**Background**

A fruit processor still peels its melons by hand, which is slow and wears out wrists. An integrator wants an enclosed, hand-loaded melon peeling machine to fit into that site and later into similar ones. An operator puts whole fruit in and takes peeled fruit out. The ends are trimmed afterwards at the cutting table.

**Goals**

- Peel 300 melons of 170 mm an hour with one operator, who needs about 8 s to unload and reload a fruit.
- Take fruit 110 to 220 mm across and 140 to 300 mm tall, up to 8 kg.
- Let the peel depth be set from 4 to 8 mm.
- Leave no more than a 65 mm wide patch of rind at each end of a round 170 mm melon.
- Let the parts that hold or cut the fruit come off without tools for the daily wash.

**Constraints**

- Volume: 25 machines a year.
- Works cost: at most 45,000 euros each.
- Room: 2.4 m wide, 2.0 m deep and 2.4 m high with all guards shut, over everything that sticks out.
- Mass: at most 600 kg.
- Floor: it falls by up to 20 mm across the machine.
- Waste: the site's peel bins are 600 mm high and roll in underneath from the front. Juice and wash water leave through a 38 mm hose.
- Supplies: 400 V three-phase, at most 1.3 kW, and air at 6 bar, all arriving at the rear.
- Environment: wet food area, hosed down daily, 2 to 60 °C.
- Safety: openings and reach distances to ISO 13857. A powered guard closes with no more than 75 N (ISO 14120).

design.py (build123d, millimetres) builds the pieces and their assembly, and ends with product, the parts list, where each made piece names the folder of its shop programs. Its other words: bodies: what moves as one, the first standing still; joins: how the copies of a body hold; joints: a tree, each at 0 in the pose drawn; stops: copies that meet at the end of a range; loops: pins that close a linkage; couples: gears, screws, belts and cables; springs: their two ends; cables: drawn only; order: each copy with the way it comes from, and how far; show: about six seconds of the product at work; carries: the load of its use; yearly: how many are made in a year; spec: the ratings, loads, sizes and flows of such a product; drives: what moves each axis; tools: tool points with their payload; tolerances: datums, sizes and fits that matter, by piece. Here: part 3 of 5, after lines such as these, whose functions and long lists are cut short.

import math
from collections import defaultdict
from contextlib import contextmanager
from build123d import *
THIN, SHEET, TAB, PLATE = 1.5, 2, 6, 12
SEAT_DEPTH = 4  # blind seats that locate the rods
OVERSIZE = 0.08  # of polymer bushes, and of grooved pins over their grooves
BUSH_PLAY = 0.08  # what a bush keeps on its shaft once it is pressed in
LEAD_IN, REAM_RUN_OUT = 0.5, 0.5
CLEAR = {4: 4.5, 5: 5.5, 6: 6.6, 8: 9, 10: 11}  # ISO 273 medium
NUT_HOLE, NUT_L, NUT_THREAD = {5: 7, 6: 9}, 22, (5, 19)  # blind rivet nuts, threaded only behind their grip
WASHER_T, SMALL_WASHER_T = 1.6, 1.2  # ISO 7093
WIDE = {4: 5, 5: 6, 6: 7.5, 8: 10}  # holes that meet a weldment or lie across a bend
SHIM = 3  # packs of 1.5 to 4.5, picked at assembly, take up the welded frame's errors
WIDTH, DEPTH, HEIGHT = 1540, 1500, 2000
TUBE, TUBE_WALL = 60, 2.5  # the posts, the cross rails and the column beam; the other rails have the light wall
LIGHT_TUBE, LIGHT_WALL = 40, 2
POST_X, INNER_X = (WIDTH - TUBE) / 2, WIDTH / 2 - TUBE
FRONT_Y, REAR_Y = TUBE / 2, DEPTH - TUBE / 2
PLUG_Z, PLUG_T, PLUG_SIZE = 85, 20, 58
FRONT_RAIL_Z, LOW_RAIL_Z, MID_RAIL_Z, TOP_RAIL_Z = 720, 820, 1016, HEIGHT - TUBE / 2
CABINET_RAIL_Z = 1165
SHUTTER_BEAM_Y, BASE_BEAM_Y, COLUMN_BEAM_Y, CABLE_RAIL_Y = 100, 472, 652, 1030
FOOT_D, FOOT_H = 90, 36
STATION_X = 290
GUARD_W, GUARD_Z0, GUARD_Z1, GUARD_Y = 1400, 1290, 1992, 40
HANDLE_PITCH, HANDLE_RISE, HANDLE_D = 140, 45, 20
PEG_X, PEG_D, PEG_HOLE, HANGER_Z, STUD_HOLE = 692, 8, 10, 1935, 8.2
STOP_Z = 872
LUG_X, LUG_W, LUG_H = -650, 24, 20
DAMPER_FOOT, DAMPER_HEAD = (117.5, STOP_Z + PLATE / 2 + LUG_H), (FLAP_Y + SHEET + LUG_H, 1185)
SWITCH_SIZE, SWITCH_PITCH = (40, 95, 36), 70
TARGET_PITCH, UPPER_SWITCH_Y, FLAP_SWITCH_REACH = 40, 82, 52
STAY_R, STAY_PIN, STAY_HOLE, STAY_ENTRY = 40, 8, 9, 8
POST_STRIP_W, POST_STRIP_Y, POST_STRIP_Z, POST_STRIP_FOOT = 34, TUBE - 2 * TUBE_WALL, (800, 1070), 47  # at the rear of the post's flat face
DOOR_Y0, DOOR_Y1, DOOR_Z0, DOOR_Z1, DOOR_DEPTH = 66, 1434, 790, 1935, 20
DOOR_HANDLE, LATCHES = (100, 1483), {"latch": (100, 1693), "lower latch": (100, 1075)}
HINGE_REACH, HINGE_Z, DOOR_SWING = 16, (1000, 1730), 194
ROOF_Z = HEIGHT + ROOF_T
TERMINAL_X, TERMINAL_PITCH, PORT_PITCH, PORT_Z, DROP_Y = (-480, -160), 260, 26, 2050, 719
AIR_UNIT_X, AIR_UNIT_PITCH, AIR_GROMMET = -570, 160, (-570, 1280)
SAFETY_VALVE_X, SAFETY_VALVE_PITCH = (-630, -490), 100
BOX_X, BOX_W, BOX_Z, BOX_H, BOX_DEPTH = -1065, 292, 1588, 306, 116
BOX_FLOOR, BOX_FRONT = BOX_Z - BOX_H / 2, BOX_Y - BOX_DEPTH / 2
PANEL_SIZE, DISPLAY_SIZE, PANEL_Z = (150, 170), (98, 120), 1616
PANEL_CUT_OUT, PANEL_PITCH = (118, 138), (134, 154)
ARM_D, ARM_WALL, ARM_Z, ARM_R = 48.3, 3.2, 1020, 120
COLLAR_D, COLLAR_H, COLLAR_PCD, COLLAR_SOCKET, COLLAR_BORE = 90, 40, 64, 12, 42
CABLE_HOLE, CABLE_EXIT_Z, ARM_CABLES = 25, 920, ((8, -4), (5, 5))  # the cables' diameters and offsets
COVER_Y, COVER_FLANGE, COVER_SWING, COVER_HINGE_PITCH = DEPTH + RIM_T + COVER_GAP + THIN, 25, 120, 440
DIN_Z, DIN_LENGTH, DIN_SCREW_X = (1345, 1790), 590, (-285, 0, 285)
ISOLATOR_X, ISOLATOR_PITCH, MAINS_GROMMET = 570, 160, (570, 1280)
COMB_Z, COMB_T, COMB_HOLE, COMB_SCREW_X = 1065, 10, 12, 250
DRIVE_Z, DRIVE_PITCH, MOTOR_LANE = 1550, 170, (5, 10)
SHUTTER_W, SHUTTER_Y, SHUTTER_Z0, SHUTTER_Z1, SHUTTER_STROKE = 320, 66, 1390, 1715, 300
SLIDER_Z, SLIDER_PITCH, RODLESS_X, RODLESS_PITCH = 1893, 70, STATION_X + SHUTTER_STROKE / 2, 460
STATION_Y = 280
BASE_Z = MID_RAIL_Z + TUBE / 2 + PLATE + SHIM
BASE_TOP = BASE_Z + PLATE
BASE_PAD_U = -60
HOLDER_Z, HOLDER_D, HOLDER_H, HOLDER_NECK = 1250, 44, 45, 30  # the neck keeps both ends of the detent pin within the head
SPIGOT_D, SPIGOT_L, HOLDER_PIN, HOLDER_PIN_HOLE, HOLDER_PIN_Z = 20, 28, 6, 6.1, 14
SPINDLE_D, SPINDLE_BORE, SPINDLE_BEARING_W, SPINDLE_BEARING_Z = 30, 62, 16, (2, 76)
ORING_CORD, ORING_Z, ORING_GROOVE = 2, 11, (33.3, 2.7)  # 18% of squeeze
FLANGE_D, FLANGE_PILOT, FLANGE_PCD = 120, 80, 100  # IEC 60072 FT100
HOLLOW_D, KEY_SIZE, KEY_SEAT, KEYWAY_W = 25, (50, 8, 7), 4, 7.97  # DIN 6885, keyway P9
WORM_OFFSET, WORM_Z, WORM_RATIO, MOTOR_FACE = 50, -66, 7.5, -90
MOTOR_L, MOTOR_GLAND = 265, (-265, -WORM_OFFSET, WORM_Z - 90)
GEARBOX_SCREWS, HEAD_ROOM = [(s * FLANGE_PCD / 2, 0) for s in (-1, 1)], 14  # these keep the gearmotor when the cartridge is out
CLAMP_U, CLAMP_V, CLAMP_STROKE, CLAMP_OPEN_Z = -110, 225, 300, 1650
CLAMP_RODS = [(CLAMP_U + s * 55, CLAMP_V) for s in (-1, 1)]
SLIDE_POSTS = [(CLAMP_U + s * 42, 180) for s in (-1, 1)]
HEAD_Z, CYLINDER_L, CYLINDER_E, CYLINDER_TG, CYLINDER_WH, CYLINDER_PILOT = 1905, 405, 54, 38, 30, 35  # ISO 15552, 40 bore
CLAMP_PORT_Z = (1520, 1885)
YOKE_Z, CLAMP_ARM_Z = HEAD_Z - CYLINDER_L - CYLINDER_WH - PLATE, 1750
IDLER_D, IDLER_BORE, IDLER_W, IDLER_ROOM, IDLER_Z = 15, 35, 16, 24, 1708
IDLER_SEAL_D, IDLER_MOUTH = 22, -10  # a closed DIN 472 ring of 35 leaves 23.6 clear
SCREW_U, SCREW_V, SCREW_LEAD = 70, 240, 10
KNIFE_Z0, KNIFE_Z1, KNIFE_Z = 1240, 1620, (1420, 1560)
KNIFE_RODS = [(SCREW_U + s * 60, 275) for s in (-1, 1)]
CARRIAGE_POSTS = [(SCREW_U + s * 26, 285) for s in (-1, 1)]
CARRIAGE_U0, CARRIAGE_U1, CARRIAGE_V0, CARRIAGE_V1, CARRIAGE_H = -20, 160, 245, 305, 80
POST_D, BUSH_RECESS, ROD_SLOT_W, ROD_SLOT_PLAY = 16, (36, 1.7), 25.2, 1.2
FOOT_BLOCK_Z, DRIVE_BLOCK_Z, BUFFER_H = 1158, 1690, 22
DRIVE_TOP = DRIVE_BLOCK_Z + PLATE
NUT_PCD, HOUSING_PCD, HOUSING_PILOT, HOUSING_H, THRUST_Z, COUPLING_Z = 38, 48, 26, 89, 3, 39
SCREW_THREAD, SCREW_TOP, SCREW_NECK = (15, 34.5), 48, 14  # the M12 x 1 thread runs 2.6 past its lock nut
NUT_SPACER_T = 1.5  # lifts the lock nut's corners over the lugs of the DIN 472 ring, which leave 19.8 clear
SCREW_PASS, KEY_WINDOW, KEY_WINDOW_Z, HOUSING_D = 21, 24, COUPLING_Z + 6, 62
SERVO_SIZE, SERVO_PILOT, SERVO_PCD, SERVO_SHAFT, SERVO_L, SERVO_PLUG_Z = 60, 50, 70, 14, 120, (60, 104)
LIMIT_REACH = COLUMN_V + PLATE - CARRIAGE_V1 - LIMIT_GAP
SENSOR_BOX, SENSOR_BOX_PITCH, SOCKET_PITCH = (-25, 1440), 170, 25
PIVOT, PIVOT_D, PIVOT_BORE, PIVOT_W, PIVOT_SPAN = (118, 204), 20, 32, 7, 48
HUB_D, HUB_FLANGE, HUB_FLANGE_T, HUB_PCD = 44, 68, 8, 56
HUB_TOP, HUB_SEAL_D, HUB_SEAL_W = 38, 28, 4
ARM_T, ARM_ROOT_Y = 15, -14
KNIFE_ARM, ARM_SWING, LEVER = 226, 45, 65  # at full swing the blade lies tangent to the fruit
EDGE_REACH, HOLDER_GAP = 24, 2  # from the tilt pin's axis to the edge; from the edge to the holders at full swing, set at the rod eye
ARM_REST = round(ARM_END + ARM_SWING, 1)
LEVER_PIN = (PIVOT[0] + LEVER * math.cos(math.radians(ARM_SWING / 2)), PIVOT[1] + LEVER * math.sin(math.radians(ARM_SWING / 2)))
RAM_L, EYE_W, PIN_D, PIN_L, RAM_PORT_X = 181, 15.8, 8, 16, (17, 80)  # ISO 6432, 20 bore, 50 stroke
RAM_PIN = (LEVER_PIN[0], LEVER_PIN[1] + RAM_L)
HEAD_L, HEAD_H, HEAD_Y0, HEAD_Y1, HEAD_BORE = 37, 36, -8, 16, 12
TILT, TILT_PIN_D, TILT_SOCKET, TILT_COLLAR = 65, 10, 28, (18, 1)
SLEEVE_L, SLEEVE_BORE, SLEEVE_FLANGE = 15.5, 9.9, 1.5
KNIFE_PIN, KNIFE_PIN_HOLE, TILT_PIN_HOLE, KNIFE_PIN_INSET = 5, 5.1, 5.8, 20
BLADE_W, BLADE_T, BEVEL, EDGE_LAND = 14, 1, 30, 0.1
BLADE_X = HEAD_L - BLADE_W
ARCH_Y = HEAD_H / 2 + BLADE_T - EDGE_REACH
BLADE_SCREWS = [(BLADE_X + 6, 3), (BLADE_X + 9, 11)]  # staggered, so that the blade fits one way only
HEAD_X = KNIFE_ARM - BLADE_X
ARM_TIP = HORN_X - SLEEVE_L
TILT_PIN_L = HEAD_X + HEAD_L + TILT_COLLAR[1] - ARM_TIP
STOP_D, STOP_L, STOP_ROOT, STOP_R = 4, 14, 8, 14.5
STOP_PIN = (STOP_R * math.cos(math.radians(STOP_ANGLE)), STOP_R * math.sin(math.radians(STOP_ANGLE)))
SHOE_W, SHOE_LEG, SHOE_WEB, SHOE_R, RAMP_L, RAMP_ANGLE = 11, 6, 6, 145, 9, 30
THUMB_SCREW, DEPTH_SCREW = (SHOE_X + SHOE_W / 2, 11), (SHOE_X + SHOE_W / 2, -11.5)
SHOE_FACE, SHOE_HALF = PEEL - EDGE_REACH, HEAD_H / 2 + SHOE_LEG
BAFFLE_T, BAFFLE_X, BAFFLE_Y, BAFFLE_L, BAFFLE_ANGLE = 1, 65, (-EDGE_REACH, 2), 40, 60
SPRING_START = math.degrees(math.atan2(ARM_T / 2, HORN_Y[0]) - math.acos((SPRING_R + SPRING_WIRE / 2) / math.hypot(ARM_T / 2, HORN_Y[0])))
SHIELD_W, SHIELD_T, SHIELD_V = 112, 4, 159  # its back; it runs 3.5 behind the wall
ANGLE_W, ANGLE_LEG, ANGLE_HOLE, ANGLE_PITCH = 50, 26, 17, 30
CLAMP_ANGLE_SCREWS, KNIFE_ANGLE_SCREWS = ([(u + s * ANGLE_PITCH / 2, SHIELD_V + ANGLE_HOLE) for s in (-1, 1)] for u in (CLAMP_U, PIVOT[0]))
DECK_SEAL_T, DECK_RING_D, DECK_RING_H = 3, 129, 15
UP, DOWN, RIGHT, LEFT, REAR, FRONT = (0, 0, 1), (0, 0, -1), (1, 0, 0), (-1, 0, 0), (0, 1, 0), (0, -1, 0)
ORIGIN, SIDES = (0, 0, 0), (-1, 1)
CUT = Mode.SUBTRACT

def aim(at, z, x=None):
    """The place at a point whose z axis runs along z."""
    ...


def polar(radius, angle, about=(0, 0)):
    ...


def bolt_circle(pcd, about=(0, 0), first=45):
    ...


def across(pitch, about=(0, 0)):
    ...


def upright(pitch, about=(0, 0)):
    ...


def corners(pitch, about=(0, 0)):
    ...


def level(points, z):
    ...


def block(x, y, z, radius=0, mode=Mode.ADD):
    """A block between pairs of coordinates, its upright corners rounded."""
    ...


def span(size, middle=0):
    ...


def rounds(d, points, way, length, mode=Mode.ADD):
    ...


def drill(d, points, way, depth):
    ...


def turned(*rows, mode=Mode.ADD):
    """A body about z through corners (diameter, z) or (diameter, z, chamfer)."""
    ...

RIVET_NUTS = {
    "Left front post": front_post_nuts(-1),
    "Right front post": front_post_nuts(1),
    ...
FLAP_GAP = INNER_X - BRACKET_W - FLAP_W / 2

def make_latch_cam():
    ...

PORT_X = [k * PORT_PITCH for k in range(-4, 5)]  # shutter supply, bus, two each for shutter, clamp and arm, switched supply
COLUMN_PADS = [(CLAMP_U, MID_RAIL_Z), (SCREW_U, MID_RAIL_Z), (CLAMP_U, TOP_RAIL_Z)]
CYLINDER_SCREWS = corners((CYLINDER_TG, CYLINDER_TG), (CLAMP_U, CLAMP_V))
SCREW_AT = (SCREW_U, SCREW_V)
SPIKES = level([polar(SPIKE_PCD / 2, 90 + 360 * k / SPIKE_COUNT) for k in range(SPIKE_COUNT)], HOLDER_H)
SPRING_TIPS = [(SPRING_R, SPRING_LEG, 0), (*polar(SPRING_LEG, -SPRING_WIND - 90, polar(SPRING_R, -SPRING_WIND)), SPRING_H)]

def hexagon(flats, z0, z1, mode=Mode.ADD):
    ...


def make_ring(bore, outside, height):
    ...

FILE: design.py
def make_parallel_key():
    with BuildPart() as key:
        with BuildSketch():
            SlotOverall(KEY_SIZE[0], KEY_SIZE[1])
        extrude(amount=KEY_SIZE[2])
    return key.part


# ================================================================ Bought: bearings, bushes and seals

def make_inner_ring(bore, outside, width):
    return make_ring(bore, bore + 0.32 * (outside - bore), width)


def make_outer_ring(bore, outside, width):
    """With balls and seals, which stand back from the faces."""
    gap, land = bore + 0.36 * (outside - bore), bore + 0.75 * (outside - bore)
    with BuildPart() as ring:
        turned((gap, 0.3), (land, 0.3), (land, 0), (outside, 0, 0.3), (outside, width, 0.3), (land, width), (land, width - 0.3), (gap, width - 0.3))
    return ring.part


def make_flanged_bush(shaft, outside, length, collar, collar_t):
    """The collar stands on z = 0, the body points down. As sold: pressing it in closes the bore by the oversize."""
    bore = shaft + BUSH_PLAY + OVERSIZE
    with BuildPart() as bush:
        turned((bore, collar_t - length), (outside + OVERSIZE, collar_t - length, 0.4), (outside + OVERSIZE, 0), (collar, 0), (collar, collar_t), (bore, collar_t))
    return bush.part


def make_lip_seal(shaft, outside, width):
    lip, step, back, top = shaft - 0.2, (outside - shaft) / 8, 0.3 * width, 0.85 * width
    with BuildPart() as seal:
        turned((lip + step, 0), (outside + 0.2, 0, 0.5), (outside + 0.2, width), (outside - 2 * step, width), (outside - 2 * step, back),
               (lip + 3 * step, back), (lip + 2.5 * step, top), (lip + step / 2, top), (lip, 0.7 * width))
    return seal.part


def make_window_plug():
    with BuildPart() as plug:
        turned((0, -8), (KEY_WINDOW + 0.2, -8, 1), (KEY_WINDOW + 0.2, 0), (KEY_WINDOW + 4, 0), (KEY_WINDOW + 4, 2, 1), (0, 2))
    return plug.part


def make_o_ring():
    with BuildPart() as ring:
        Torus((SPINDLE_D + ORING_CORD) / 2, ORING_CORD / 2)
    return ring.part


def make_post_grommet():
    with BuildPart() as grommet:
        add(make_grommet(CABLE_HOLE, TUBE_WALL))
        rounds(CABLE_HOLE - 4, [ORIGIN], UP, TUBE_WALL)
        for d, x in ARM_CABLES:
            drill(d, [(x, 0)], UP, TUBE_WALL)
    return grommet.part


def make_grommet(hole, wall, barb=2):
    rim, under, lip = hole + 4, hole + 2 * barb, 3
    with BuildPart() as grommet:
        turned((hole - 8, -lip), (under, -lip, 2), (under, 0), (hole, 0), (hole, wall), (rim, wall), (rim, wall + lip, 2), (hole - 8, wall + lip))
    return grommet.part


# ================================================================ Bought: drives

def on_worm(x):
    return [(x, -WORM_OFFSET, WORM_Z)]

def make_gearbox_case():
    """Its output flange lies on z = 0."""
    with BuildPart() as case:
        turned((0, 3), (FLANGE_PILOT - 0.03, 3, LEAD_IN), (FLANGE_PILOT - 0.03, 0), (FLANGE_D, 0), (FLANGE_D, -14),
               (84, -14), (84, -22), (124, -22, 8), (124, -110, 8), (0, -110))
        rounds(72, on_worm(60), LEFT, 50 - MOTOR_FACE)
        rounds(160, on_worm(MOTOR_FACE), RIGHT, 10)  # IEC 71 B5
        rounds(13, [(MOTOR_FACE + 10, y, z) for y, z in bolt_circle(130, (-WORM_OFFSET, WORM_Z))], RIGHT, 6)
        drill(8, bolt_circle(FLANGE_PCD) + GEARBOX_SCREWS, DOWN, 14)
        drill(40.2, [(0, 0, 3)], DOWN, 120)
        drill(84, [(0, 0, WORM_Z - 10.1)], UP, 20.2)
        drill(25.2, on_worm(MOTOR_FACE), RIGHT, 50 - MOTOR_FACE)
    return case.part


def make_worm_wheel():
    with BuildPart() as wheel:
        rounds(40, [(0, 0, WORM_Z - 46)], UP, 92)
        rounds(74, [(0, 0, WORM_Z - 10)], UP, 20)
        drill(HOLLOW_D, [(0, 0, WORM_Z - 46)], UP, 92)
        block((0, HOLLOW_D / 2 + 3.3), span(KEY_SIZE[1]), span(92, WORM_Z), mode=CUT)
    return wheel.part


def make_spindle_motor_stator():
    """Brake and encoder sit in its tail."""
    with BuildPart() as motor:
        rounds(134, on_worm(MOTOR_FACE), LEFT, MOTOR_L)
        fillet(motor.edges().filter_by(GeomType.CIRCLE).sort_by(Axis.X)[0], 18)
        rounds(160, on_worm(MOTOR_FACE), LEFT, 10)
        rounds(24, [MOTOR_GLAND], UP, 30)
        drill(14.1, on_worm(MOTOR_FACE), LEFT, 190)
        drill(67, on_worm(MOTOR_FACE - 49.5), LEFT, 81)
    return motor.part


def make_spindle_motor_rotor():
    """With the worm on its shaft."""
    with BuildPart() as rotor:
        rounds(25, on_worm(MOTOR_FACE + 0.1), RIGHT, 49.8 - MOTOR_FACE)
        rounds(14, on_worm(MOTOR_FACE + 1), LEFT, 186)
        rounds(66, on_worm(MOTOR_FACE - 50), LEFT, 80)
    return rotor.part


def make_servo_stator():
    """Its flange stands on z = 0; brake and encoder sit in its top."""
    with BuildPart() as servo:
        block(span(SERVO_SIZE), span(SERVO_SIZE), (8, SERVO_L))
        chamfer(servo.edges().filter_by(Axis.Z), 18)
        block(span(SERVO_SIZE), span(SERVO_SIZE), (0, 8), 4)
        rounds(SERVO_PILOT - 0.02, [ORIGIN], DOWN, 3)
        rounds(18, [(0, 0, z) for z in SERVO_PLUG_Z], REAR, SERVO_SIZE)
        drill(CLEAR[5], bolt_circle(SERVO_PCD), UP, 8)
        drill(SERVO_SHAFT + 0.1, [(0, 0, -3)], UP, 100)
        drill(31, [(0, 0, 14.9)], UP, 35.2)
    return servo.part


def make_servo_rotor():
    with BuildPart() as rotor:
        turned((0, -30), (SERVO_SHAFT, -30, LEAD_IN), (SERVO_SHAFT, 15), (30, 15), (30, 50), (SERVO_SHAFT, 50), (SERVO_SHAFT, 95), (0, 95))
    return rotor.part


COUPLING_SCREWS = [(3, 10.5, z) for z in (6, 29)]


def make_coupling():
    with BuildPart() as coupling:
        turned((10, 0), (30, 0, 1), (30, 12), (27, 12), (27, 23), (30, 23), (30, 35, 1), (SERVO_SHAFT, 35), (SERVO_SHAFT, 18), (10, 18))
        for _, _, z in COUPLING_SCREWS:
            block(span(1), (0, 16), span(12, z), mode=CUT)
        drill(6, COUPLING_SCREWS, RIGHT, 12)
        drill(3.4, COUPLING_SCREWS, LEFT, 3)
        drill(3, COUPLING_SCREWS, LEFT, 16)
    return coupling.part


FLOAT_Z, SLINGER_Z = FOOT_BLOCK_Z + 3, FOOT_BLOCK_Z + PLATE + 1.5


def make_ball_screw():
    """With machined ends; its upper shoulder lies on z = 0."""
    foot, neck = (z - DRIVE_TOP - THRUST_Z for z in (FLOAT_Z, SLINGER_Z + DECK_SEAL_T))
    with BuildPart() as screw:
        turned((0, foot - 2), (10, foot - 2, LEAD_IN), (10, foot + 8), (SCREW_NECK, foot + 8), (SCREW_NECK, neck), (16, neck), (16, 0),
               (12, 0), (12, SCREW_THREAD[1]), (10, SCREW_THREAD[1]), (10, SCREW_TOP, LEAD_IN), (0, SCREW_TOP))
    return screw.part


def make_ball_nut():
    with BuildPart() as nut:
        turned((16.1, -47), (28, -47, 1), (28, 0), (48, 0), (48, 10, LEAD_IN), (16.1, 10))
        drill(CLEAR[5], bolt_circle(NUT_PCD, first=0), UP, 10)
    return nut.part


POSITION_SENSOR_Z = 1700


def make_clamp_cylinder():
    """It hangs from z = 0, with its ports and position sensor to the rear."""
    with BuildPart() as cylinder:
        for z in ((-32, 0), (-CYLINDER_L, 32 - CYLINDER_L)):
            block(span(CYLINDER_E), span(CYLINDER_E), z, 6)
        block(span(CYLINDER_E - 4), span(CYLINDER_E - 4), (-CYLINDER_L, 0), 12)
        rounds(CYLINDER_PILOT - 0.1, [(0, 0, 4)], DOWN, CYLINDER_L + 24)
        rounds(16, [(0, 0, z - HEAD_Z) for z in CLAMP_PORT_Z], REAR, 50)
        block(span(14), (0, 36), span(CLAMP_STROKE + 10, -CYLINDER_L / 2))
        rounds(10, [(0, 0, POSITION_SENSOR_Z - HEAD_Z)], REAR, 50)
        drill(40, [(0, 0, -35)], DOWN, CLAMP_STROKE + 35)
        drill(16.1, [(0, 0, -35)], DOWN, CYLINDER_L)
        drill(6, corners((CYLINDER_TG, CYLINDER_TG)), DOWN, 16)
    return cylinder.part


def make_clamp_piston():
    shoulder = -CYLINDER_L - CYLINDER_WH
    with BuildPart() as piston:
        turned((0, -35), (39.9, -35), (39.9, -70), (16, -70), (16, shoulder), (12, shoulder), (12, shoulder - 24, 1), (0, shoulder - 24))
    return piston.part


REED_X, RAM_PORT_Y = 32, 28


def make_arm_cylinder():
    """From its rear eye along x."""
    with BuildPart() as cylinder:
        block((-10, 14), span(20), span(EYE_W), 6)
        rounds(27, [(12, 0, 0)], RIGHT, 75)
        rounds(22, [(87, 0, 0)], RIGHT, 20)
        rounds(9, [(x, 0, 0) for x in RAM_PORT_X], REAR, RAM_PORT_Y)
        block(span(16, REED_X), (0, RAM_PORT_Y), span(7))
        drill(20, [(20, 0, 0)], RIGHT, 62)
        drill(8.1, [(20, 0, 0)], RIGHT, 90)
        drill(PIN_D + 0.03, [(0, 0, -EYE_W / 2)], UP, EYE_W)
    return cylinder.part


def make_arm_piston():
    with BuildPart() as piston:
        rounds(19.9, [(20, 0, 0)], RIGHT, 12)
        rounds(8, [(20, 0, 0)], RIGHT, RAM_L - 40)
        rounds(13, [(RAM_L - 40, 0, 0)], RIGHT, 34)
        rounds(24, [(RAM_L, 0, -EYE_W / 2)], UP, EYE_W)
        drill(PIN_D + 0.03, [(RAM_L, 0, -EYE_W / 2)], UP, EYE_W)
    return piston.part


RODLESS_BORE, RODLESS_H, RODLESS_PORTS = 12, 30, (-12, 0, 12)


def make_shutter_cylinder():
    """It hangs from z = 0; either end cap takes both hoses and the switch lead."""
    travel = SHUTTER_STROKE + 100
    with BuildPart() as cylinder:
        block(span(RODLESS_PITCH + 40), span(40), (-RODLESS_H, 0), 3)
        rounds(10, [(x + dx, 0, -RODLESS_H / 2) for x in span(RODLESS_PITCH) for dx in RODLESS_PORTS], REAR, 32)
        drill(RODLESS_BORE, [(-travel / 2, 0, -RODLESS_H / 2)], RIGHT, travel)
        block(span(travel), span(5.1), (-RODLESS_H, -RODLESS_H / 2), mode=CUT)
        drill(CLEAR[6], across(RODLESS_PITCH), DOWN, RODLESS_H)
    return cylinder.part


SLIDER_FACE, SLIDER_DROP = SHUTTER_Y + SHEET - SHUTTER_BEAM_Y, SLIDER_Z - HEIGHT + TUBE


def make_shutter_slider():
    with BuildPart() as slider:
        rounds(RODLESS_BORE - 0.1, [(-50, 0, -RODLESS_H / 2)], RIGHT, 100)
        block(span(80), span(5), (SLIDER_DROP, -RODLESS_H / 2))
        block(span(100), (SLIDER_FACE, 20), (SLIDER_DROP - 9, -RODLESS_H - 0.1), 3)
        drill(6, [(x, SLIDER_FACE, SLIDER_DROP) for x in span(SLIDER_PITCH)], REAR, 16)
    return slider.part


# ================================================================ Bought: fittings of frame and guards

def make_foot_pad():
    with BuildPart() as pad:
        turned((0, 0), (FOOT_D, 0, 2), (FOOT_D, 16), (76, 27), (36, FOOT_H), (20, FOOT_H), (20, 16), (0, 16))
    return pad.part


def make_foot_spindle():
    with BuildPart() as spindle:
        turned((0, 16), (20, 16), (20, 150, 1.5), (0, 150))
        hexagon(24, FOOT_H, FOOT_H + 14)
    return spindle.part


def make_handle():
    x0, x1 = span(HANDLE_PITCH)
    with BuildPart() as handle:
        with BuildLine():
            FilletPolyline((x0, 0, 0), (x0, 0, HANDLE_RISE), (x1, 0, HANDLE_RISE), (x1, 0, 0), radius=22)
        with BuildSketch():
            with Locations((x0, 0)):
                Circle(HANDLE_D / 2)
        sweep()
        drill(6, across(HANDLE_PITCH), UP, 14)
    return handle.part


def hinge_half(z):
    rounds(16, [(0, 0, min(z))], UP, 40)
    block((0, HINGE_REACH), span(12), z)


def make_hinge_pin_half():
    with BuildPart() as half:
        hinge_half((-40, 0))
        turned((0, 0), (9.9, 0), (9.9, 25, 1), (0, 25))
    return half.part


def make_hinge_socket_half():
    with BuildPart() as half:
        hinge_half((0, 40))
        drill(10, [ORIGIN], UP, 28)
    return half.part


def make_stop_hinge_pin_half():
    """With a lug that the other half's leaf meets."""
    with BuildPart() as half:
        add(make_hinge_pin_half())
        with Locations(Rot(0, 0, -90 - COVER_SWING)):
            with Locations((7, -7, -10)):
                Box(14, 10, 18)
            with Locations((10, -9, 5)):
                Box(8, 6, 30)
    return half.part


DAMPER_L, DAMPER_BODY = math.dist(DAMPER_FOOT, DAMPER_HEAD), 200


def damper_eye(x):
    rounds(16, [(x, 0, -EYE_W / 2)], UP, EYE_W)
    drill(PIN_D + 0.03, [(x, 0, -EYE_W / 2)], UP, EYE_W)


def make_damper_barrel():
    """From its lower eye along x."""
    with BuildPart() as barrel:
        rounds(15, [(6, 0, 0)], RIGHT, DAMPER_BODY - 6)
        damper_eye(0)
        drill(12, [(18, 0, 0)], RIGHT, 160)
        drill(6.1, [(18, 0, 0)], RIGHT, DAMPER_BODY)
    return barrel.part


def make_damper_rod():
    piston = 70
    with BuildPart() as rod:
        rounds(11.9, [(piston, 0, 0)], RIGHT, 10)
        rounds(6, [(piston, 0, 0)], RIGHT, DAMPER_L - piston)
        damper_eye(DAMPER_L)
    return rod.part


KEEPER_INSET, CAM_PLAY = 6, 0.6
CAM_Z, LOCK_CAM_Z = -DOOR_DEPTH - KEEPER_INSET - TAB - CAM_PLAY, DEPTH - COVER_Y


def make_latch_housing(cam_z):
    with BuildPart() as housing:
        turned((12.1, cam_z + 0.2), (16, cam_z + 0.2), (16, 0), (30, 0), (30, 4, 1), (12.1, 4))
    return housing.part


def make_latch_knob():
    with BuildPart() as knob:
        turned((0, CAM_Z), (12, CAM_Z), (12, 4), (28, 4), (28, 10, 2), (0, 10))
        block(span(10), span(46), (6, 22), 4)
        block(span(8), span(8), (CAM_Z - 3.8, CAM_Z))
        drill(5, [(0, 0, CAM_Z - 4)], UP, 18)
    return knob.part


def make_lock_insert():
    """An 8 square for the cabinet key."""
    with BuildPart() as insert:
        turned((0, LOCK_CAM_Z), (12, LOCK_CAM_Z), (12, 4), (20, 4), (20, 6, 1), (0, 6))
        block(span(8), span(8), (LOCK_CAM_Z - 3.8, 13))
        drill(5, [(0, 0, LOCK_CAM_Z - 4)], UP, 18)
    return insert.part


def make_lock_cam():
    """Its ramped edges draw the door onto the gasket."""
    with BuildPart() as cam:
        add(make_latch_cam())
        with BuildSketch(Plane.YZ.offset(12)):
            Polygon((3, 4), (11, 1.5), (11, 4))
            Polygon((-3, 4), (-11, 4), (-11, 1.5))
        extrude(amount=24, mode=CUT)
    return cam.part


def make_guard_switch(x):
    """It stands on z = 0, with its plug toward -y. Those of the lower guard reach back beside its magnets."""
    with BuildPart() as switch:
        block(x, span(SWITCH_SIZE[1]), (0, SWITCH_SIZE[2]), 5)
        rounds(14, [(0, 0, SWITCH_SIZE[2] / 2)], FRONT, SWITCH_SIZE[1] / 2 + 20)
        drill(CLEAR[5], upright(SWITCH_PITCH), UP, SWITCH_SIZE[2])
        drill(10, level(upright(SWITCH_PITCH), 11), UP, SWITCH_SIZE[2])
    return switch.part


def make_plunger_body():
    return make_ring(STAY_PIN + 0.05, 18, 26)


def make_plunger_pin():
    tip, knob = -SHEET - FLAP_GAP, 26 + STAY_ENTRY
    with BuildPart() as pin:
        turned((0, tip), (STAY_PIN, tip, 1), (STAY_PIN, knob), (14, knob), (14, knob + 8), (25, knob + 12), (25, knob + 18, 2), (0, knob + 18))
    return pin.part


def make_coded_magnet():
    with BuildPart() as magnet:
        block(span(20), span(TARGET_PITCH + 16), (0, 16), 4)
        drill(4, upright(TARGET_PITCH), UP, 10)
    return magnet.part


# ================================================================ Bought: electrics and air

def make_touch_panel():
    with BuildPart() as panel:
        block(span(PANEL_SIZE[0]), span(PANEL_SIZE[1]), (0, 11), 5)
        chamfer(panel.edges().group_by(Axis.Z)[-1], 2)
        block(span(PANEL_CUT_OUT[0] - 1), span(PANEL_CUT_OUT[1] - 1), (-40, 0), 4)
        block(span(DISPLAY_SIZE[0]), span(DISPLAY_SIZE[1]), (7, 11), mode=CUT)
        drill(4, corners(PANEL_PITCH), UP, 9.5)
    return panel.part


def make_display():
    with BuildPart() as display:
        block(span(DISPLAY_SIZE[0]), span(DISPLAY_SIZE[1]), (7, 10))
    return display.part


def button_neck():
    rounds(22, [ORIGIN], DOWN, 16)


def make_button_bezel():
    with BuildPart() as bezel:
        turned((0, 0), (34, 0), (32, 9), (26, 9), (26, 4), (0, 4))
        button_neck()
    return bezel.part


def make_button_lens():
    with BuildPart() as lens:
        turned((0, 4), (26, 4), (26, 12, 1.5), (0, 12))
    return lens.part


def make_selector_knob():
    with BuildPart() as knob:
        rounds(26, [(0, 0, 4)], UP, 7)
        block(span(32), span(8), (10, 26), 3)
    return knob.part


def make_yellow_collar():
    with BuildPart() as collar:
        turned((0, 0), (68, 0), (68, 3), (34, 6), (32, 9), (26, 9), (26, 4), (0, 4))
        button_neck()
    return collar.part


def make_stop_mushroom():
    with BuildPart() as mushroom:
        turned((0, 4), (26, 4), (26, 18), (42, 20), (42, 29), (34, 34), (0, 36))
    return mushroom.part


def make_beacon_base():
    with BuildPart() as base:
        turned((0, 0), (56, 0), (54, 9), (0, 9))
        button_neck()
    return base.part


def make_beacon_lens():
    with BuildPart() as lens:
        turned((0, 9), (52, 9), (52, 24, 3), (0, 24))
    return lens.part


CONTACT_DEPTH = 44


def make_contact_block():
    """It screws onto a 22 mm head from behind."""
    with BuildPart() as contacts:
        rounds(32, [ORIGIN], UP, 18)
        block(span(28), span(28), (18, CONTACT_DEPTH), 3)
        drill(22, [ORIGIN], UP, 16)
    return contacts.part


def make_limit_sensor():
    """M12 x 1; z = 0 is the column's back."""
    with BuildPart() as sensor:
        turned((0, -LIMIT_REACH), (12, -LIMIT_REACH, 0.5), (12, 22), (9, 22), (9, 32), (0, 32))
    return sensor.part


SOCKET_H = 34


def make_sensor_box():
    with BuildPart() as box:
        block(span(32), span(SENSOR_BOX_PITCH + 16), (0, 7), 6)
        block(span(32), span(SENSOR_BOX_PITCH - 16), (0, 22), 4)
        rounds(14, [(0, (k - 2.5) * SOCKET_PITCH) for k in range(6)], UP, SOCKET_H)
        drill(CLEAR[5], upright(SENSOR_BOX_PITCH), UP, 7)
    return box.part


TERMINAL_PORT_Y = 32


def make_valve_terminal():
    with BuildPart() as terminal:
        block(span(TERMINAL_PITCH + 20), span(48), (0, 6), 4)
        block(span(len(PORT_X) * PORT_PITCH), span(48), (0, 60))
        for x in PORT_X[2:-1:2]:
            block(span(50, x + PORT_PITCH / 2), span(40), (60, 76), 3)
            rounds(22, [(x + PORT_PITCH / 2, 0, 76)], UP, 16)
        rounds(14, [(x, 0, PORT_Z - ROOF_Z) for x in PORT_X], REAR, TERMINAL_PORT_Y)
        drill(CLEAR[6], across(TERMINAL_PITCH), UP, 6)
    return terminal.part


AIR_OUTLETS, AIR_OUTLET_Y, AIR_OUTLET_Z = (-12, 12), 44, 45


def make_air_unit():
    """Lockable valve, filter regulator, dump valve and pressure switch on a back plate at y = 0; G1/2 inlet on the left."""
    with BuildPart() as unit:
        block(span(AIR_UNIT_PITCH + 20), (0, 6), span(40))
        for x in (-46, 0, 46):
            block(span(44, x), (2, 72), span(60), 4)
        rounds(26, [(-72, AIR_OUTLET_Y, 0)], RIGHT, 134)
        rounds(40, [(0, AIR_OUTLET_Y, 0)], DOWN, 125)
        rounds(34, [(-46, AIR_OUTLET_Y, 0)], UP, 62)
        rounds(40, [(0, 70, 0)], REAR, 18)
        block(span(28, 46), span(28, AIR_OUTLET_Y), (-65, 0), 3)
        rounds(14, [(x, AIR_OUTLET_Y, 0) for x in AIR_OUTLETS], UP, AIR_OUTLET_Z)
        drill(19, [(-72, AIR_OUTLET_Y, 0)], RIGHT, 16)
        drill(CLEAR[6], across(AIR_UNIT_PITCH), REAR, 6)
    return unit.part


VALVE_INLET, VALVE_OUTLETS, VALVE_PLUG = (0, -35, 45), [(-18, -80, 12), (18, -80, 12)], (0, -35, -55)


def make_safety_valve():
    """Its back plate lies on y = 0. Air comes in on top; the left outlet passes it on unswitched, the right one through both valves."""
    with BuildPart() as valve:
        block(span(SAFETY_VALVE_PITCH + 20), (-6, 0), span(40))
        block(span(70), (-68, 0), (-40, 32), 4)
        rounds(14, [VALVE_INLET], DOWN, 20)
        rounds(14, VALVE_OUTLETS, REAR, 20)
        rounds(14, [VALVE_PLUG], UP, 20)
        drill(CLEAR[6], across(SAFETY_VALVE_PITCH), FRONT, 6)
    return valve.part


def make_gland():  # its insert, which closes on the cable, is drawn open
    with BuildPart() as gland:
        turned((0, -8), (16, -8), (16, 0), (15.2, 0), (15.2, 5.5), (21.2, 5.5), (21.2, 19), (15.2, 25), (0, 25))
        hexagon(19, 0, 3.5)
        drill(10.2, [(0, 0, -8)], UP, 33)
    return gland.part


def make_din_rail():
    """EN 60715 TS35 x 7.5."""
    with BuildPart() as rail:
        block(span(DIN_LENGTH), span(27), (0, 7.5))
        block(span(DIN_LENGTH), span(35), (6.5, 7.5))
        block(span(DIN_LENGTH), span(25), (1, 7.5), mode=CUT)
        drill(WIDE[4], [(x, 0) for x in DIN_SCREW_X], UP, 1)
    return rail.part


# Units on the rails: rail, middle, width, height, depth
RAIL_UNITS = {
    "Terminal strip": (0, 0, 580, 56, 50),
    "Breaker group": (1, 220, 90, 90, 76),
    "Contactor": (1, 135, 45, 80, 90),
    "Power supply": (1, 10, 60, 124, 122),
    "Safety controller": (1, -65, 45, 100, 118),
    "PLC": (1, -185, 150, 100, 80),
}
CONTACTOR_PITCH = 50


def make_rail_unit(name):
    wide, high, deep = RAIL_UNITS[name][2:]
    with BuildPart() as unit:
        block(span(wide), span(high), (4, deep - 10))
        block(span(wide), span(45), (4, deep))
        block(span(wide), span(35), (6.5, 7.5), mode=CUT)
        block(span(wide), span(34), (4, 7.5), mode=CUT)
    return unit.part


DRIVE_H = DRIVE_PITCH - 20


def make_drive_unit(wide, deep):
    with BuildPart() as unit:
        block(span(wide), span(DRIVE_PITCH + 14), (0, 5), 3)
        block(span(wide), span(DRIVE_H), (0, deep))
        for k in range(-2, 3):
            block(span(5, k * wide / 6), span(DRIVE_H), (8, 36), mode=CUT)  # cooling fins
        block(span(wide - 16), (20, 55), (deep - 2, deep), 2, CUT)
        drill(WIDE[4], upright(DRIVE_PITCH), UP, 5)
    return unit.part


ISOLATOR_DEPTH, ISOLATOR_GLAND = 100, (0, 45, 62)


def make_isolator():
    """Its back lies on y = 0; the inlet looks down, the gland up."""
    mouth = (0, ISOLATOR_DEPTH / 2 + 5, -160)
    with BuildPart() as isolator:
        block(span(ISOLATOR_PITCH + 20), (0, 6), span(40))
        block(span(125), (0, ISOLATOR_DEPTH), (-110, 40), 8)
        rounds(24, [ISOLATOR_GLAND], DOWN, 30)
        rounds(66, [mouth], UP, 55)
        drill(57, [mouth], UP, 40)
        rounds(5, [(*polar(13, 72 * k - 90, mouth), mouth[2] + 40) for k in range(5)], DOWN, 32)  # IEC 60309, 16 A, 3P+N+E
        drill(12.1, [(0, ISOLATOR_DEPTH, 0)], FRONT, 16)
        drill(CLEAR[6], across(ISOLATOR_PITCH), REAR, 6)
    return isolator.part


def make_isolator_knob():
    with BuildPart() as knob:
        rounds(12, [(0, ISOLATOR_DEPTH, 0)], FRONT, 15)
        rounds(56, [(0, ISOLATOR_DEPTH, 0)], REAR, 10)
        block(span(60), (ISOLATOR_DEPTH + 6, ISOLATOR_DEPTH + 30), span(14), 4)
    return knob.part


STUD_FOOT, STUD_L, LUG_END = 2, 12, (20, 0, 3)


def make_earth_stud():
    with BuildPart() as stud:
        turned((0, 0), (12, 0), (12, STUD_FOOT), (6, STUD_FOOT), (6, STUD_L, 0.5), (0, STUD_L))
    return stud.part


def make_ring_terminal():
    with BuildPart() as lug:
        rounds(12, [ORIGIN], UP, 1)
        block((0, 14), span(5), (0, 1))
        rounds(5.6, [LUG_END], LEFT, 9)
        drill(6.4, [ORIGIN], UP, 1)
    return lug.part


# ================================================================ Assembly: each copy's place, body and joins, in the order of fitting

PLACES, BODIES, JOINS, ORDER = defaultdict(list), defaultdict(list, frame=[]), [], []
JOINTS, COUPLES, LOOPS, STOPS, SPRINGS, DRIVES, TOOLS, CABLES = [], [], [], [], [], [], [], []
BENCHES = [ORDER]


def fit(piece, places, way=None, travel=60, body="frame", to=None, how="weld", path=None, same_step=False):
    """Puts copies of a piece in from one side, and joins each to a copy (or to its own of several) that is there."""
    places = places if isinstance(places, list) else [places]
    names = [f"{piece}-{len(PLACES[piece]) + k + 1}" for k in range(len(places))]
    PLACES[piece] += places
    BODIES[body] += names
    if same_step:
        BENCHES[-1][-1]["put"] += names
    else:
        BENCHES[-1].append(step(list(names), way, travel, path))
    if to:
        JOINS.extend([name, other, how] for name, other in zip(names, to if len(to) > 1 else to * len(names)))
    return names


def step(names, way, travel, path):
    return {"put": names, **({"path": path} if path else {"from": list(way), "travel": travel} if way else {})}


@contextmanager
def bench(name, way=None, travel=60, path=None):
    """What is fitted inside is built aside, and then goes in as one."""
    BENCHES.append([])
    yield
    steps = BENCHES.pop()
    BENCHES[-1] += [{"group": name, "steps": steps}, step([f"@{name}"], way, travel, path)]


def direction(place, way):
    return tuple((place * Pos(way)).position - place.position)


def point(place, *at):
    return tuple((place * Pos(*at)).position)


def screws(piece, place, points, out=UP, body="frame", sunk=0):
    """Screws or nuts at points of the piece that stands at place, their heads toward out and sunk so deep."""
    length = piece.rpartition("x")[2]
    return fit(piece, [place * aim(p, out) for p in points], direction(place, out), sunk + (int(length) + 3 if length.isdigit() else 30), body)


def washered(piece, place, points, out=UP, body="frame"):
    """Screws through plastics, each on a large washer."""
    screws("Large washer M6", place, points, out, body)
    screws(piece, place, [Vector(p) + Vector(out) * WASHER_T for p in points], out, body)


def bearing(kind, place, way, travel, inner, outer, shaft=None):
    """Both rings in one step; the inner one is pressed on its shaft."""
    fit(f"{kind} bearing inner ring", place, way, travel, inner, shaft, "press")
    return fit(f"{kind} bearing outer ring", place, body=outer, same_step=True)


def joint(name, kind, on, at, axis, limits=None, **more):
    """A joint that moves the body of the same name."""
    JOINTS.append({"name": name, "type": kind, "on": on, "moves": name, "at": list(at), "axis": list(axis), **({"range": limits} if limits else {}), **more})


def facing(y, x=0, z=0):
    """A sheet that stands across the machine, its back at y."""
    return aim((x, y, z), FRONT)


def sideways(x):
    """A sheet that stands along the machine, its left face at x."""
    return aim((x, 0, 0), RIGHT)


WORLD = Location()
LEGS = [(s * POST_X, y) for y in (FRONT_Y, REAR_Y) for s in SIDES]
STATIONS = [(k + 1, s, Pos(s * STATION_X, STATION_Y)) for k, s in enumerate(SIDES)]


def hinge_at(side, z):
    return (side * (WIDTH / 2 + HINGE_REACH), DOOR_Y1 + HINGE_REACH, z)


def set_rivet_nuts():
    for piece, rows in RIVET_NUTS.items():
        half = (LIGHT_TUBE if piece == "Cable rail" else TUBE) / 2
        for k, place in enumerate(PLACES[piece]):
            for m, points, face in rows:
                fit(f"Rivet nut M{m}", [place * aim(p, face) * Pos(0, 0, half) for p in points], direction(place, face), NUT_L + 20, to=[f"{piece}-{k + 1}"], how="crimp")


def weld_frame():
    """TIG welded in a jig, with every tube end closed. Returns the posts and, for each side, its guard stop and low rail."""
    posts = fit("Left front post", Pos(*LEGS[0]))
    rails = {}
    for side in SIDES:
        for piece, z in (("Low side rail", LOW_RAIL_Z), ("Mid side rail", MID_RAIL_Z), ("Top side rail", TOP_RAIL_Z)):
            rails[side, z] = fit(piece, aim((side * POST_X, DEPTH / 2, z), (-side, 0, 0)), REAR, to=posts[-1:])
        if side < 0:
            front = fit("Cross rail", Pos(0, FRONT_Y, FRONT_RAIL_Z), RIGHT, to=posts)
            posts += fit("Right front post", Pos(*LEGS[1]), RIGHT, to=front)
    posts += fit("Rear post", [Pos(*leg) for leg in LEGS[2:]], REAR)
    JOINS.extend([rail[0], posts[2 + (side > 0)], "weld"] for (side, z), rail in rails.items())

    def beam(piece, y, z):
        ends = posts[2:] if y == REAR_Y else rails[-1, z] + rails[1, z]
        name = fit(piece, Pos(0, y, z), REAR if y == REAR_Y else UP if z == TOP_RAIL_Z else DOWN, 100)
        JOINS.extend([name[0], end, "weld"] for end in ends)
        return name

    base_beam, low_beam, top_beam = beam("Cross rail", BASE_BEAM_Y, MID_RAIL_Z), beam("Cross rail", COLUMN_BEAM_Y, MID_RAIL_Z), beam("Column beam", COLUMN_BEAM_Y, TOP_RAIL_Z)
    for row in (("Shutter beam", SHUTTER_BEAM_Y, TOP_RAIL_Z), ("Cable rail", CABLE_RAIL_Y, MID_RAIL_Z), ("Rear low rail", REAR_Y, LOW_RAIL_Z),
                ("Cabinet rail", REAR_Y, CABINET_RAIL_Z)):
        beam(*row)
    earth_stud("frame", beam("Rear top rail", REAR_Y, TOP_RAIL_Z))
    for x in span(2 * STATION_X):
        fit("Beam pad", Pos(x + BASE_PAD_U, BASE_BEAM_Y, BASE_Z - SHIM - PLATE), UP, to=base_beam)
        fit("Beam pad", [facing(COLUMN_BEAM_Y - TUBE / 2, x + u, z) for u, z in COLUMN_PADS], FRONT, 40, to=low_beam * 2 + top_beam)
    fit("Post cap", [Pos(*leg, HEIGHT - SHEET) for leg in LEGS], UP, to=posts)
    fit("Leg plug", [Pos(*leg, PLUG_Z) for leg in LEGS], DOWN, to=posts)
    fit("Guard cradle", [aim((s * INNER_X - TAB * (s > 0), GUARD_Y, HANGER_Z), RIGHT) for s in SIDES], FRONT, to=posts[:2])
    for _, z in LATCHES.values():
        fit("Latch keeper", [aim((s * (WIDTH / 2 - KEEPER_INSET), TUBE, z), (-s, 0, 0)) for s in SIDES], REAR, to=posts[:2])
    stops = fit("Guard stop", [aim((s * POST_X, TUBE, STOP_Z), (0, 0, -s), (-s, 0, 0)) for s in SIDES], REAR, to=posts[:2])
    fit("Post strip", [facing(POST_STRIP_Y, s * (INNER_X - POST_STRIP_W / 2)) for s in SIDES], FRONT, 110, to=posts[:2])
    fit("Damper lug", aim((LUG_X - PLATE, *DAMPER_FOOT), RIGHT), UP, to=stops[:1])
    for side, post in zip(SIDES, posts[2:]):
        fit("Hinge pin half", [aim(hinge_at(side, z), UP, (-side, 0, 0)) for z in HINGE_Z], (side, 0, 0), to=[post])
    arm = fit("Operator arm", Pos(-WIDTH / 2, FRONT_Y, ARM_Z), LEFT, to=posts[:1])
    fit("Arm collar", Pos(BOX_X, FRONT_Y, BOX_FLOOR - COLLAR_H), UP, to=arm)
    set_rivet_nuts()
    for k, leg in enumerate(LEGS):
        with bench(f"foot {k + 1}", DOWN, 70):
            fit("Foot spindle", Pos(*leg))
            fit("Foot pad", Pos(*leg), same_step=True)
            fit("Thin nut M20", aim((*leg, PLUG_Z - 3), DOWN), UP, 90)
            fit("Washer M20", aim((*leg, PLUG_Z), DOWN), UP, 80)
    fit("Post grommet", aim((-POST_X, TUBE, CABLE_EXIT_Z), FRONT), REAR, 20, to=posts[:1], how="snap")
    comb = facing(CABLE_RAIL_Y - LIGHT_TUBE / 2)
    fit("Cable comb", comb, FRONT)
    washered("Hex bolt M6x25", comb, level(across(2 * COMB_SCREW_X, (0, MID_RAIL_Z)), COMB_T))
    return posts, stops, [rails[s, LOW_RAIL_Z][0] for s in SIDES]


def fit_knife_head(n, arm):
    """Head, blade, shoe and spring come off the arm as one when the detent pin is pulled. The depth screw sets the shoe."""
    body, arm_body = f"knife tilt {n}", f"knife arm {n}"
    head, socket = arm * Pos(HEAD_X, 0, 0) * Rot(TILT, 0, 0), arm * aim((ARM_TIP, 0, 0), RIGHT, UP)
    along, back, fruit = direction(arm, RIGHT), direction(arm, LEFT), direction(head, FRONT)
    spring = arm * aim((ARM_TIP + SLEEVE_FLANGE + 1, 0, 0), RIGHT, (0, *polar(1, SPRING_START)))
    with bench(f"knife head {n}", along):
        holder = fit("Knife head", head, body=body)
        fit("Tilt bush", head * aim(ORIGIN, LEFT), back, 15, body, holder, "press")
        fit("Tilt bush", head * aim((HEAD_L, 0, 0), RIGHT), along, 15, body, holder, "press")
        pins = fit("Stop pin", [head * aim((STOP_ROOT, STOP_PIN[0], s * STOP_PIN[1]), LEFT) for s in SIDES], back, 15, body, holder, "press")
        screws("Set screw with locking patch M5x20", head, [(DEPTH_SCREW[0], SHOE_FACE + SHOE_WEB + 20, DEPTH_SCREW[1])], REAR, body, sunk=8)
        blade = fit("Blade", head * aim((BLADE_X, ARCH_Y, 0), RIGHT, DOWN), along, body=body)
        screws("Button screw with locking patch M4x8", head, level(BLADE_SCREWS, -HEAD_H / 2 - BLADE_T), DOWN, body)
        fit("Tilt pin", socket, along, TILT_SOCKET + TILT_PIN_L + 5, arm_body)
        spring_copy = fit("Tilt spring", spring, back, body=arm_body)
        fit("Spring sleeve", socket, back, 60, arm_body, [f"Tilt pin-{n}"], "press")
        fit("Peel baffle", head * Pos(0, 0, HEAD_H / 2 + BLADE_T), along, body=body)
        screws("Button screw with locking patch M4x8", head, level(BLADE_SCREWS, HEAD_H / 2 + BLADE_T + BAFFLE_T), body=body)
        fit("Depth shoe", head, fruit, body=body)
        screws("Large washer M5", head, level([THUMB_SCREW], SHOE_HALF), body=body)
        screws("Thumb screw", head, level([THUMB_SCREW], SHOE_HALF + SMALL_WASHER_T), body=body)
    fit("Knife detent pin", arm * Pos(ARM_TIP - KNIFE_PIN_INSET, 0, ARM_T / 2), UP, 30, arm_body, [f"Knife arm-{n}"], "snap")
    joint(body, "hinge", arm_body, point(head, HEAD_L / 2, 0, 0), back, [0, 2 * TILT], holds_by="load")
    STOPS.extend({"joint": body, "at": at, "between": [pin, f"Knife arm-{n}"]} for at, pin in zip((0, 2 * TILT), pins))
    SPRINGS.append({"copy": spring_copy[0], "from": [arm_body, point(spring, *SPRING_TIPS[0])], "to": [body, point(spring, *SPRING_TIPS[1])]})
    TOOLS.append({"on": blade[0], "at": point(head, BLADE_X, -EDGE_REACH, 0), "payload_kg": 0})

def fit_shield(piece, place, angles, body, nuts_from, way=FRONT):
    """A shield on the upright legs of its angles."""
    fit(piece, place * facing(SHIELD_V), way, KNIFE_ARM, body)
    for angle in angles:
        screws("Button screw with locking patch M4x10", angle, level(across(ANGLE_PITCH, (0, -SHIELD_T)), ANGLE_HOLE), FRONT, body)
        fit("Nut M4", [angle * aim(p, REAR) for p in level(across(ANGLE_PITCH, (0, SHEET)), ANGLE_HOLE)], body=body, path=[[0, 8, 0], list(nuts_from)])


def fit_carriage(n, station):
    """The carriage with knife arm, arm cylinder and ball screw. Returns the ball screw."""
    body, arm_body, screw_body, barrel_body, piston_body = (f"{name} {n}" for name in ("carriage", "knife arm", "ball screw", "arm cylinder", "arm piston"))
    at = station * Pos(0, 0, KNIFE_Z[n - 1])
    arm = at * Pos(*PIVOT) * Rot(0, 0, ARM_REST)
    half = CARRIAGE_H / 2
    carriage = fit("Carriage block", at, body=body)
    for s in SIDES:
        fit("Guide bush", at * aim((*KNIFE_RODS[1], s * (half - BUSH_RECESS[1])), (0, 0, s)), (0, 0, s), 20, body, carriage, "press")
    fit("Carriage post", [at * Pos(p) for p in level(CARRIAGE_POSTS, -half)], UP, 90, body, carriage, "press")
    fit("Carriage bottom plate", at * Pos(0, 0, -half - TAB), DOWN, body=body)
    with bench(f"arm {n}", UP, 100):
        pin = fit("Pivot pin", at * Pos(*PIVOT), body=body)
        rings = [bearing("Pivot", arm * aim((0, 0, s * PIVOT_SPAN / 2), (0, 0, s)), (0, 0, s), 20, body, arm_body, pin)[0] for s in SIDES]
        hub = fit("Arm hub", arm, UP, 80, arm_body)
        JOINS.extend([ring, hub[0], "press"] for ring in rings)
        fit("Circlip 32", arm * aim((0, 0, -PIVOT_SPAN / 2 - PIVOT_W - 0.2), DOWN), DOWN, 15, arm_body)
        fit("Hub seal", arm * aim((0, 0, HUB_TOP - LEAD_IN), DOWN), UP, 15, arm_body, hub, "press")
        fit("Knife arm", arm, UP, body=arm_body)
        screws("Cap screw M5x25", arm, level(bolt_circle(HUB_PCD), ARM_T / 2), body=arm_body)
    fit("Cylinder post", at * Pos(*RAM_PIN, -half), UP, body=body)
    screws("Hex bolt with thread lock M8x20", at, level(CARRIAGE_POSTS + [PIVOT, RAM_PIN], -half - TAB), DOWN, body)
    ram = at * aim((*RAM_PIN, (ARM_T + PIN_L) / 2), UP, FRONT)
    ram_parts = fit("Arm cylinder", ram, RIGHT, body=barrel_body) + fit("Arm piston", ram, body=piston_body, same_step=True)
    screws("Shoulder screw 8x16", at, level([RAM_PIN], ARM_T / 2), body=body)
    screws("Shoulder screw 8x16", at, level([LEVER_PIN], ARM_T / 2), body=arm_body)
    fit("Carriage top plate", at * Pos(0, 0, half), UP, body=body)
    screws("Hex bolt with thread lock M8x20", at, level(CARRIAGE_POSTS + [PIVOT], half + TAB), body=body)
    angles = [at * aim((PIVOT[0], SHIELD_V, s * (half + TAB + SHEET)), (0, 0, -s), (-s, 0, 0)) for s in SIDES]
    for angle in angles:
        fit("Shield angle", angle, direction(angle, DOWN), body=body)
        screws("Button screw with locking patch M4x8", angle, across(ANGLE_PITCH, (0, ANGLE_HOLE)), DOWN, body)
    fit_shield("Knife shield", at, angles, body, (100, 0, 0), direction(arm, RIGHT))
    fit_knife_head(n, arm)
    nut = fit("Ball nut", at * Pos(*SCREW_AT, half + TAB), UP, 500, body)
    screw = fit("Ball screw", station * Pos(*SCREW_AT, DRIVE_TOP + THRUST_Z), body=screw_body, same_step=True)
    screws("Cap screw M5x16", at, level(bolt_circle(NUT_PCD, SCREW_AT, first=0), half + TAB + 10), body=body)
    fit("Screw slinger", station * Pos(*SCREW_AT, SLINGER_Z), DOWN, 25, screw_body, screw, "press")  # stretched on by hand
    bearing("Floating", station * Pos(*SCREW_AT, FLOAT_Z), DOWN, 15, screw_body, "frame", screw)

    joint(body, "slide", "frame", point(at, *SCREW_AT), UP, [KNIFE_Z0 - KNIFE_Z[n - 1], KNIFE_Z1 - KNIFE_Z[n - 1]])
    joint(screw_body, "hinge", "frame", point(station, *SCREW_AT, DRIVE_TOP), UP)
    joint(arm_body, "hinge", body, point(at, *PIVOT), DOWN, [0, ARM_SWING])
    joint(barrel_body, "hinge", body, ram.position, UP, [0, 1.4])
    joint(piston_body, "slide", barrel_body, point(ram, RAM_L / 2, 0), FRONT, [0, 2 * (LEVER_PIN[1] - PIVOT[1])])
    LOOPS.append({"between": [piston_body, arm_body], "at": point(ram, RAM_L, 0), "axis": UP})
    COUPLES.append({"follows": screw_body, "drive": body, "ratio": -360 / SCREW_LEAD, "between": screw + nut, "unit": True})
    DRIVES.append({"joint": arm_body, "by": ram_parts, "rated": 11, "peak": 12, "speed": 120})  # 188 N at 6 bar on the lever
    return screw


def fit_knife_axis(n, station):
    body, axis = f"ball screw {n}", station * Pos(*SCREW_AT, DRIVE_TOP)
    fit("Foot block", station * Pos(0, 0, FOOT_BLOCK_Z))
    rods = fit("Carriage guide rod", [station * Pos(p) for p in level(KNIFE_RODS, FOOT_BLOCK_Z + PLATE - SEAT_DEPTH)], UP)
    screws("Hex bolt with thread lock M10x25", station, level(KNIFE_RODS, FOOT_BLOCK_Z), DOWN)
    fit("Buffer", [station * Pos(p) for p in level(KNIFE_RODS, FOOT_BLOCK_Z + PLATE)], UP, 540, to=rods, how="press")  # stretched on by hand
    with bench(f"knife carriage {n}", UP, 560):
        screw = fit_carriage(n, station)
    fit("Buffer", [station * Pos(p) for p in level(KNIFE_RODS, DRIVE_BLOCK_Z - BUFFER_H)], UP, 90, to=rods, how="press")
    fit("Drive block", station * Pos(0, 0, DRIVE_BLOCK_Z), UP, 70)
    screws("Hex bolt with thread lock M10x25", station, level(KNIFE_RODS, DRIVE_TOP))
    fit("Servo housing", axis, UP)
    screws("Hex bolt M6x25", axis, level(bolt_circle(HOUSING_PCD), -PLATE), DOWN)
    for z in (THRUST_Z, THRUST_Z + 8):
        bearing("Thrust", axis * Pos(0, 0, z), UP, 90, body, "frame", screw)
    fit("Circlip 28", axis * Pos(0, 0, THRUST_Z + 16), UP, 70)
    fit("Lock nut spacer", axis * Pos(0, 0, THRUST_Z + 16), UP, 70, body)
    fit("Self-locking nut M12", axis * Pos(0, 0, THRUST_Z + 16 + NUT_SPACER_T), UP, 70, body)
    with bench(f"servo {n}", UP):
        servo = fit("Servo stator", axis * Pos(0, 0, HOUSING_H)) + fit("Servo rotor", axis * Pos(0, 0, HOUSING_H), body=body, same_step=True)
        coupling = fit("Coupling", axis * Pos(0, 0, COUPLING_Z), DOWN, 20, body, servo[1:], "clamp")
        screws("Cap screw M3x10", axis * Pos(0, 0, COUPLING_Z), COUPLING_SCREWS, RIGHT, body)
    JOINS.append([*coupling, *screw, "clamp"])
    screws("Cap screw M5x16", axis, level(bolt_circle(SERVO_PCD), HOUSING_H + 8))
    fit("Window plug", axis * aim((HOUSING_D / 2, 0, KEY_WINDOW_Z), RIGHT), RIGHT, 15, to=[f"Servo housing-{n}"], how="press")
    DRIVES.append({"joint": f"carriage {n}", "by": servo, "rated": 360, "peak": 1080, "speed": 200, "brake": True})  # 0.64 and 1.9 N m on a lead of 10


def fit_holder(place, body, name, spike):
    with bench(name, direction(place, UP), 35):
        holder = fit("Fruit holder", place, body=body)
        fit(spike, [place * Pos(p) for p in SPIKES], direction(place, UP), 15, body, holder, "weld")
    fit("Holder detent pin", place * aim((HOLDER_NECK / 2, 0, HOLDER_PIN_Z), RIGHT, UP), body=body, to=holder, how="snap", path=[[70, 0, 0], [0, 0, 130], [0, -350, 0]])
    return holder


def clamp_angles(station):
    return [station * aim((CLAMP_U, SHIELD_V, z), (0, 0, s), (s, 0, 0)) for s, z in zip(SIDES, (CLAMP_ARM_Z, CLAMP_ARM_Z + PLATE))]


def fit_clamp(n, station):
    body, idler_body = f"clamp {n}", f"idler {n}"
    idler, cylinder = station * Pos(0, 0, IDLER_Z), station * Pos(CLAMP_U, CLAMP_V, HEAD_Z)
    fit("Base plate", station * Pos(0, 0, BASE_Z))
    fit("Clamp guide rod", [station * Pos(p) for p in level(CLAMP_RODS, BASE_TOP - SEAT_DEPTH)], UP)
    screws("Hex bolt with thread lock M10x25", station, level(CLAMP_RODS, BASE_Z), DOWN)
    with bench(f"clamp slide {n}", UP, 470):
        yoke = fit("Clamp yoke", station * Pos(0, 0, YOKE_Z), body=body)
        fit("Guide bush", [station * Pos(p) for p in level(CLAMP_RODS, YOKE_Z + PLATE)], UP, 20, body, yoke, "press")
        fit("Slide post", [station * Pos(p) for p in level(SLIDE_POSTS, YOKE_Z + PLATE - SEAT_DEPTH)], UP, body=body)
        screws("Hex bolt with thread lock M10x25", station, level(SLIDE_POSTS, YOKE_Z), DOWN, body)
        arm = fit("Clamp arm", station * Pos(0, 0, CLAMP_ARM_Z), UP, body=body)
        fit("Guide bush", [station * Pos(p) for p in level(CLAMP_RODS, CLAMP_ARM_Z + PLATE)], UP, 20, body, arm, "press")
        with bench(f"idler unit {n}", DOWN):
            shaft = fit("Idler shaft", idler, body=idler_body)
            bearing("Idler", idler, UP, 25, idler_body, body, shaft)
            fit("Shaft circlip 15", idler * Pos(0, 0, IDLER_W), UP, 10, idler_body)
            housing = fit("Idler housing", idler, UP, body=body)
            fit("Circlip 35", idler * aim(ORIGIN, DOWN), DOWN, 45, body)
            fit("Idler seal", idler * Pos(0, 0, IDLER_MOUTH + LEAD_IN), DOWN, 45, body, housing, "press")
        screws("Hex bolt with thread lock M10x25", station, level(SLIDE_POSTS + [(0, 0)], CLAMP_ARM_Z + PLATE), body=body)
        fit("Shield angle", clamp_angles(station), FRONT, 40, body)
        screws("Button screw M4x20", station, level(CLAMP_ANGLE_SCREWS, CLAMP_ARM_Z + PLATE + SHEET), body=body)
        screws("Nut M4", station, level(CLAMP_ANGLE_SCREWS, CLAMP_ARM_Z - SHEET), DOWN, body)
        fit_shield("Lower clamp shield", station, clamp_angles(station)[:1], body, (0, 100, 0))
    with bench(f"clamp head {n}", UP, 480):
        fit("Head plate", station * Pos(0, 0, HEAD_Z))
        ram = fit("Clamp cylinder", cylinder, DOWN) + fit("Clamp piston", cylinder, body=body, same_step=True)
        screws("Hex bolt M6x25", station, level(CYLINDER_SCREWS, HEAD_Z + PLATE))
    screws("Hex bolt with thread lock M10x25", station, level(CLAMP_RODS, HEAD_Z + PLATE))
    screws("Rod nut M12", station, [(CLAMP_U, CLAMP_V, YOKE_Z)], DOWN, body)
    holder = station * aim((0, 0, CLAMP_OPEN_Z + HOLDER_H), DOWN)
    fit_holder(holder, idler_body, f"upper holder {n}", "Top spike")
    joint(body, "slide", "frame", point(station, CLAMP_U, CLAMP_V, YOKE_Z), DOWN, [0, CLAMP_STROKE])
    joint(idler_body, "hinge", body, point(idler, 0, 0, IDLER_W / 2), DOWN)
    DRIVES.append({"joint": body, "by": ram, "rated": 500, "peak": 750, "speed": 200, "brake": True})  # at 4 and 6 bar; check valves hold it, not a brake


def gear_place(station):
    """The worm lies behind the spindle, out of the peel's way."""
    return station * Pos(0, 0, BASE_Z) * Rot(0, 0, 180)
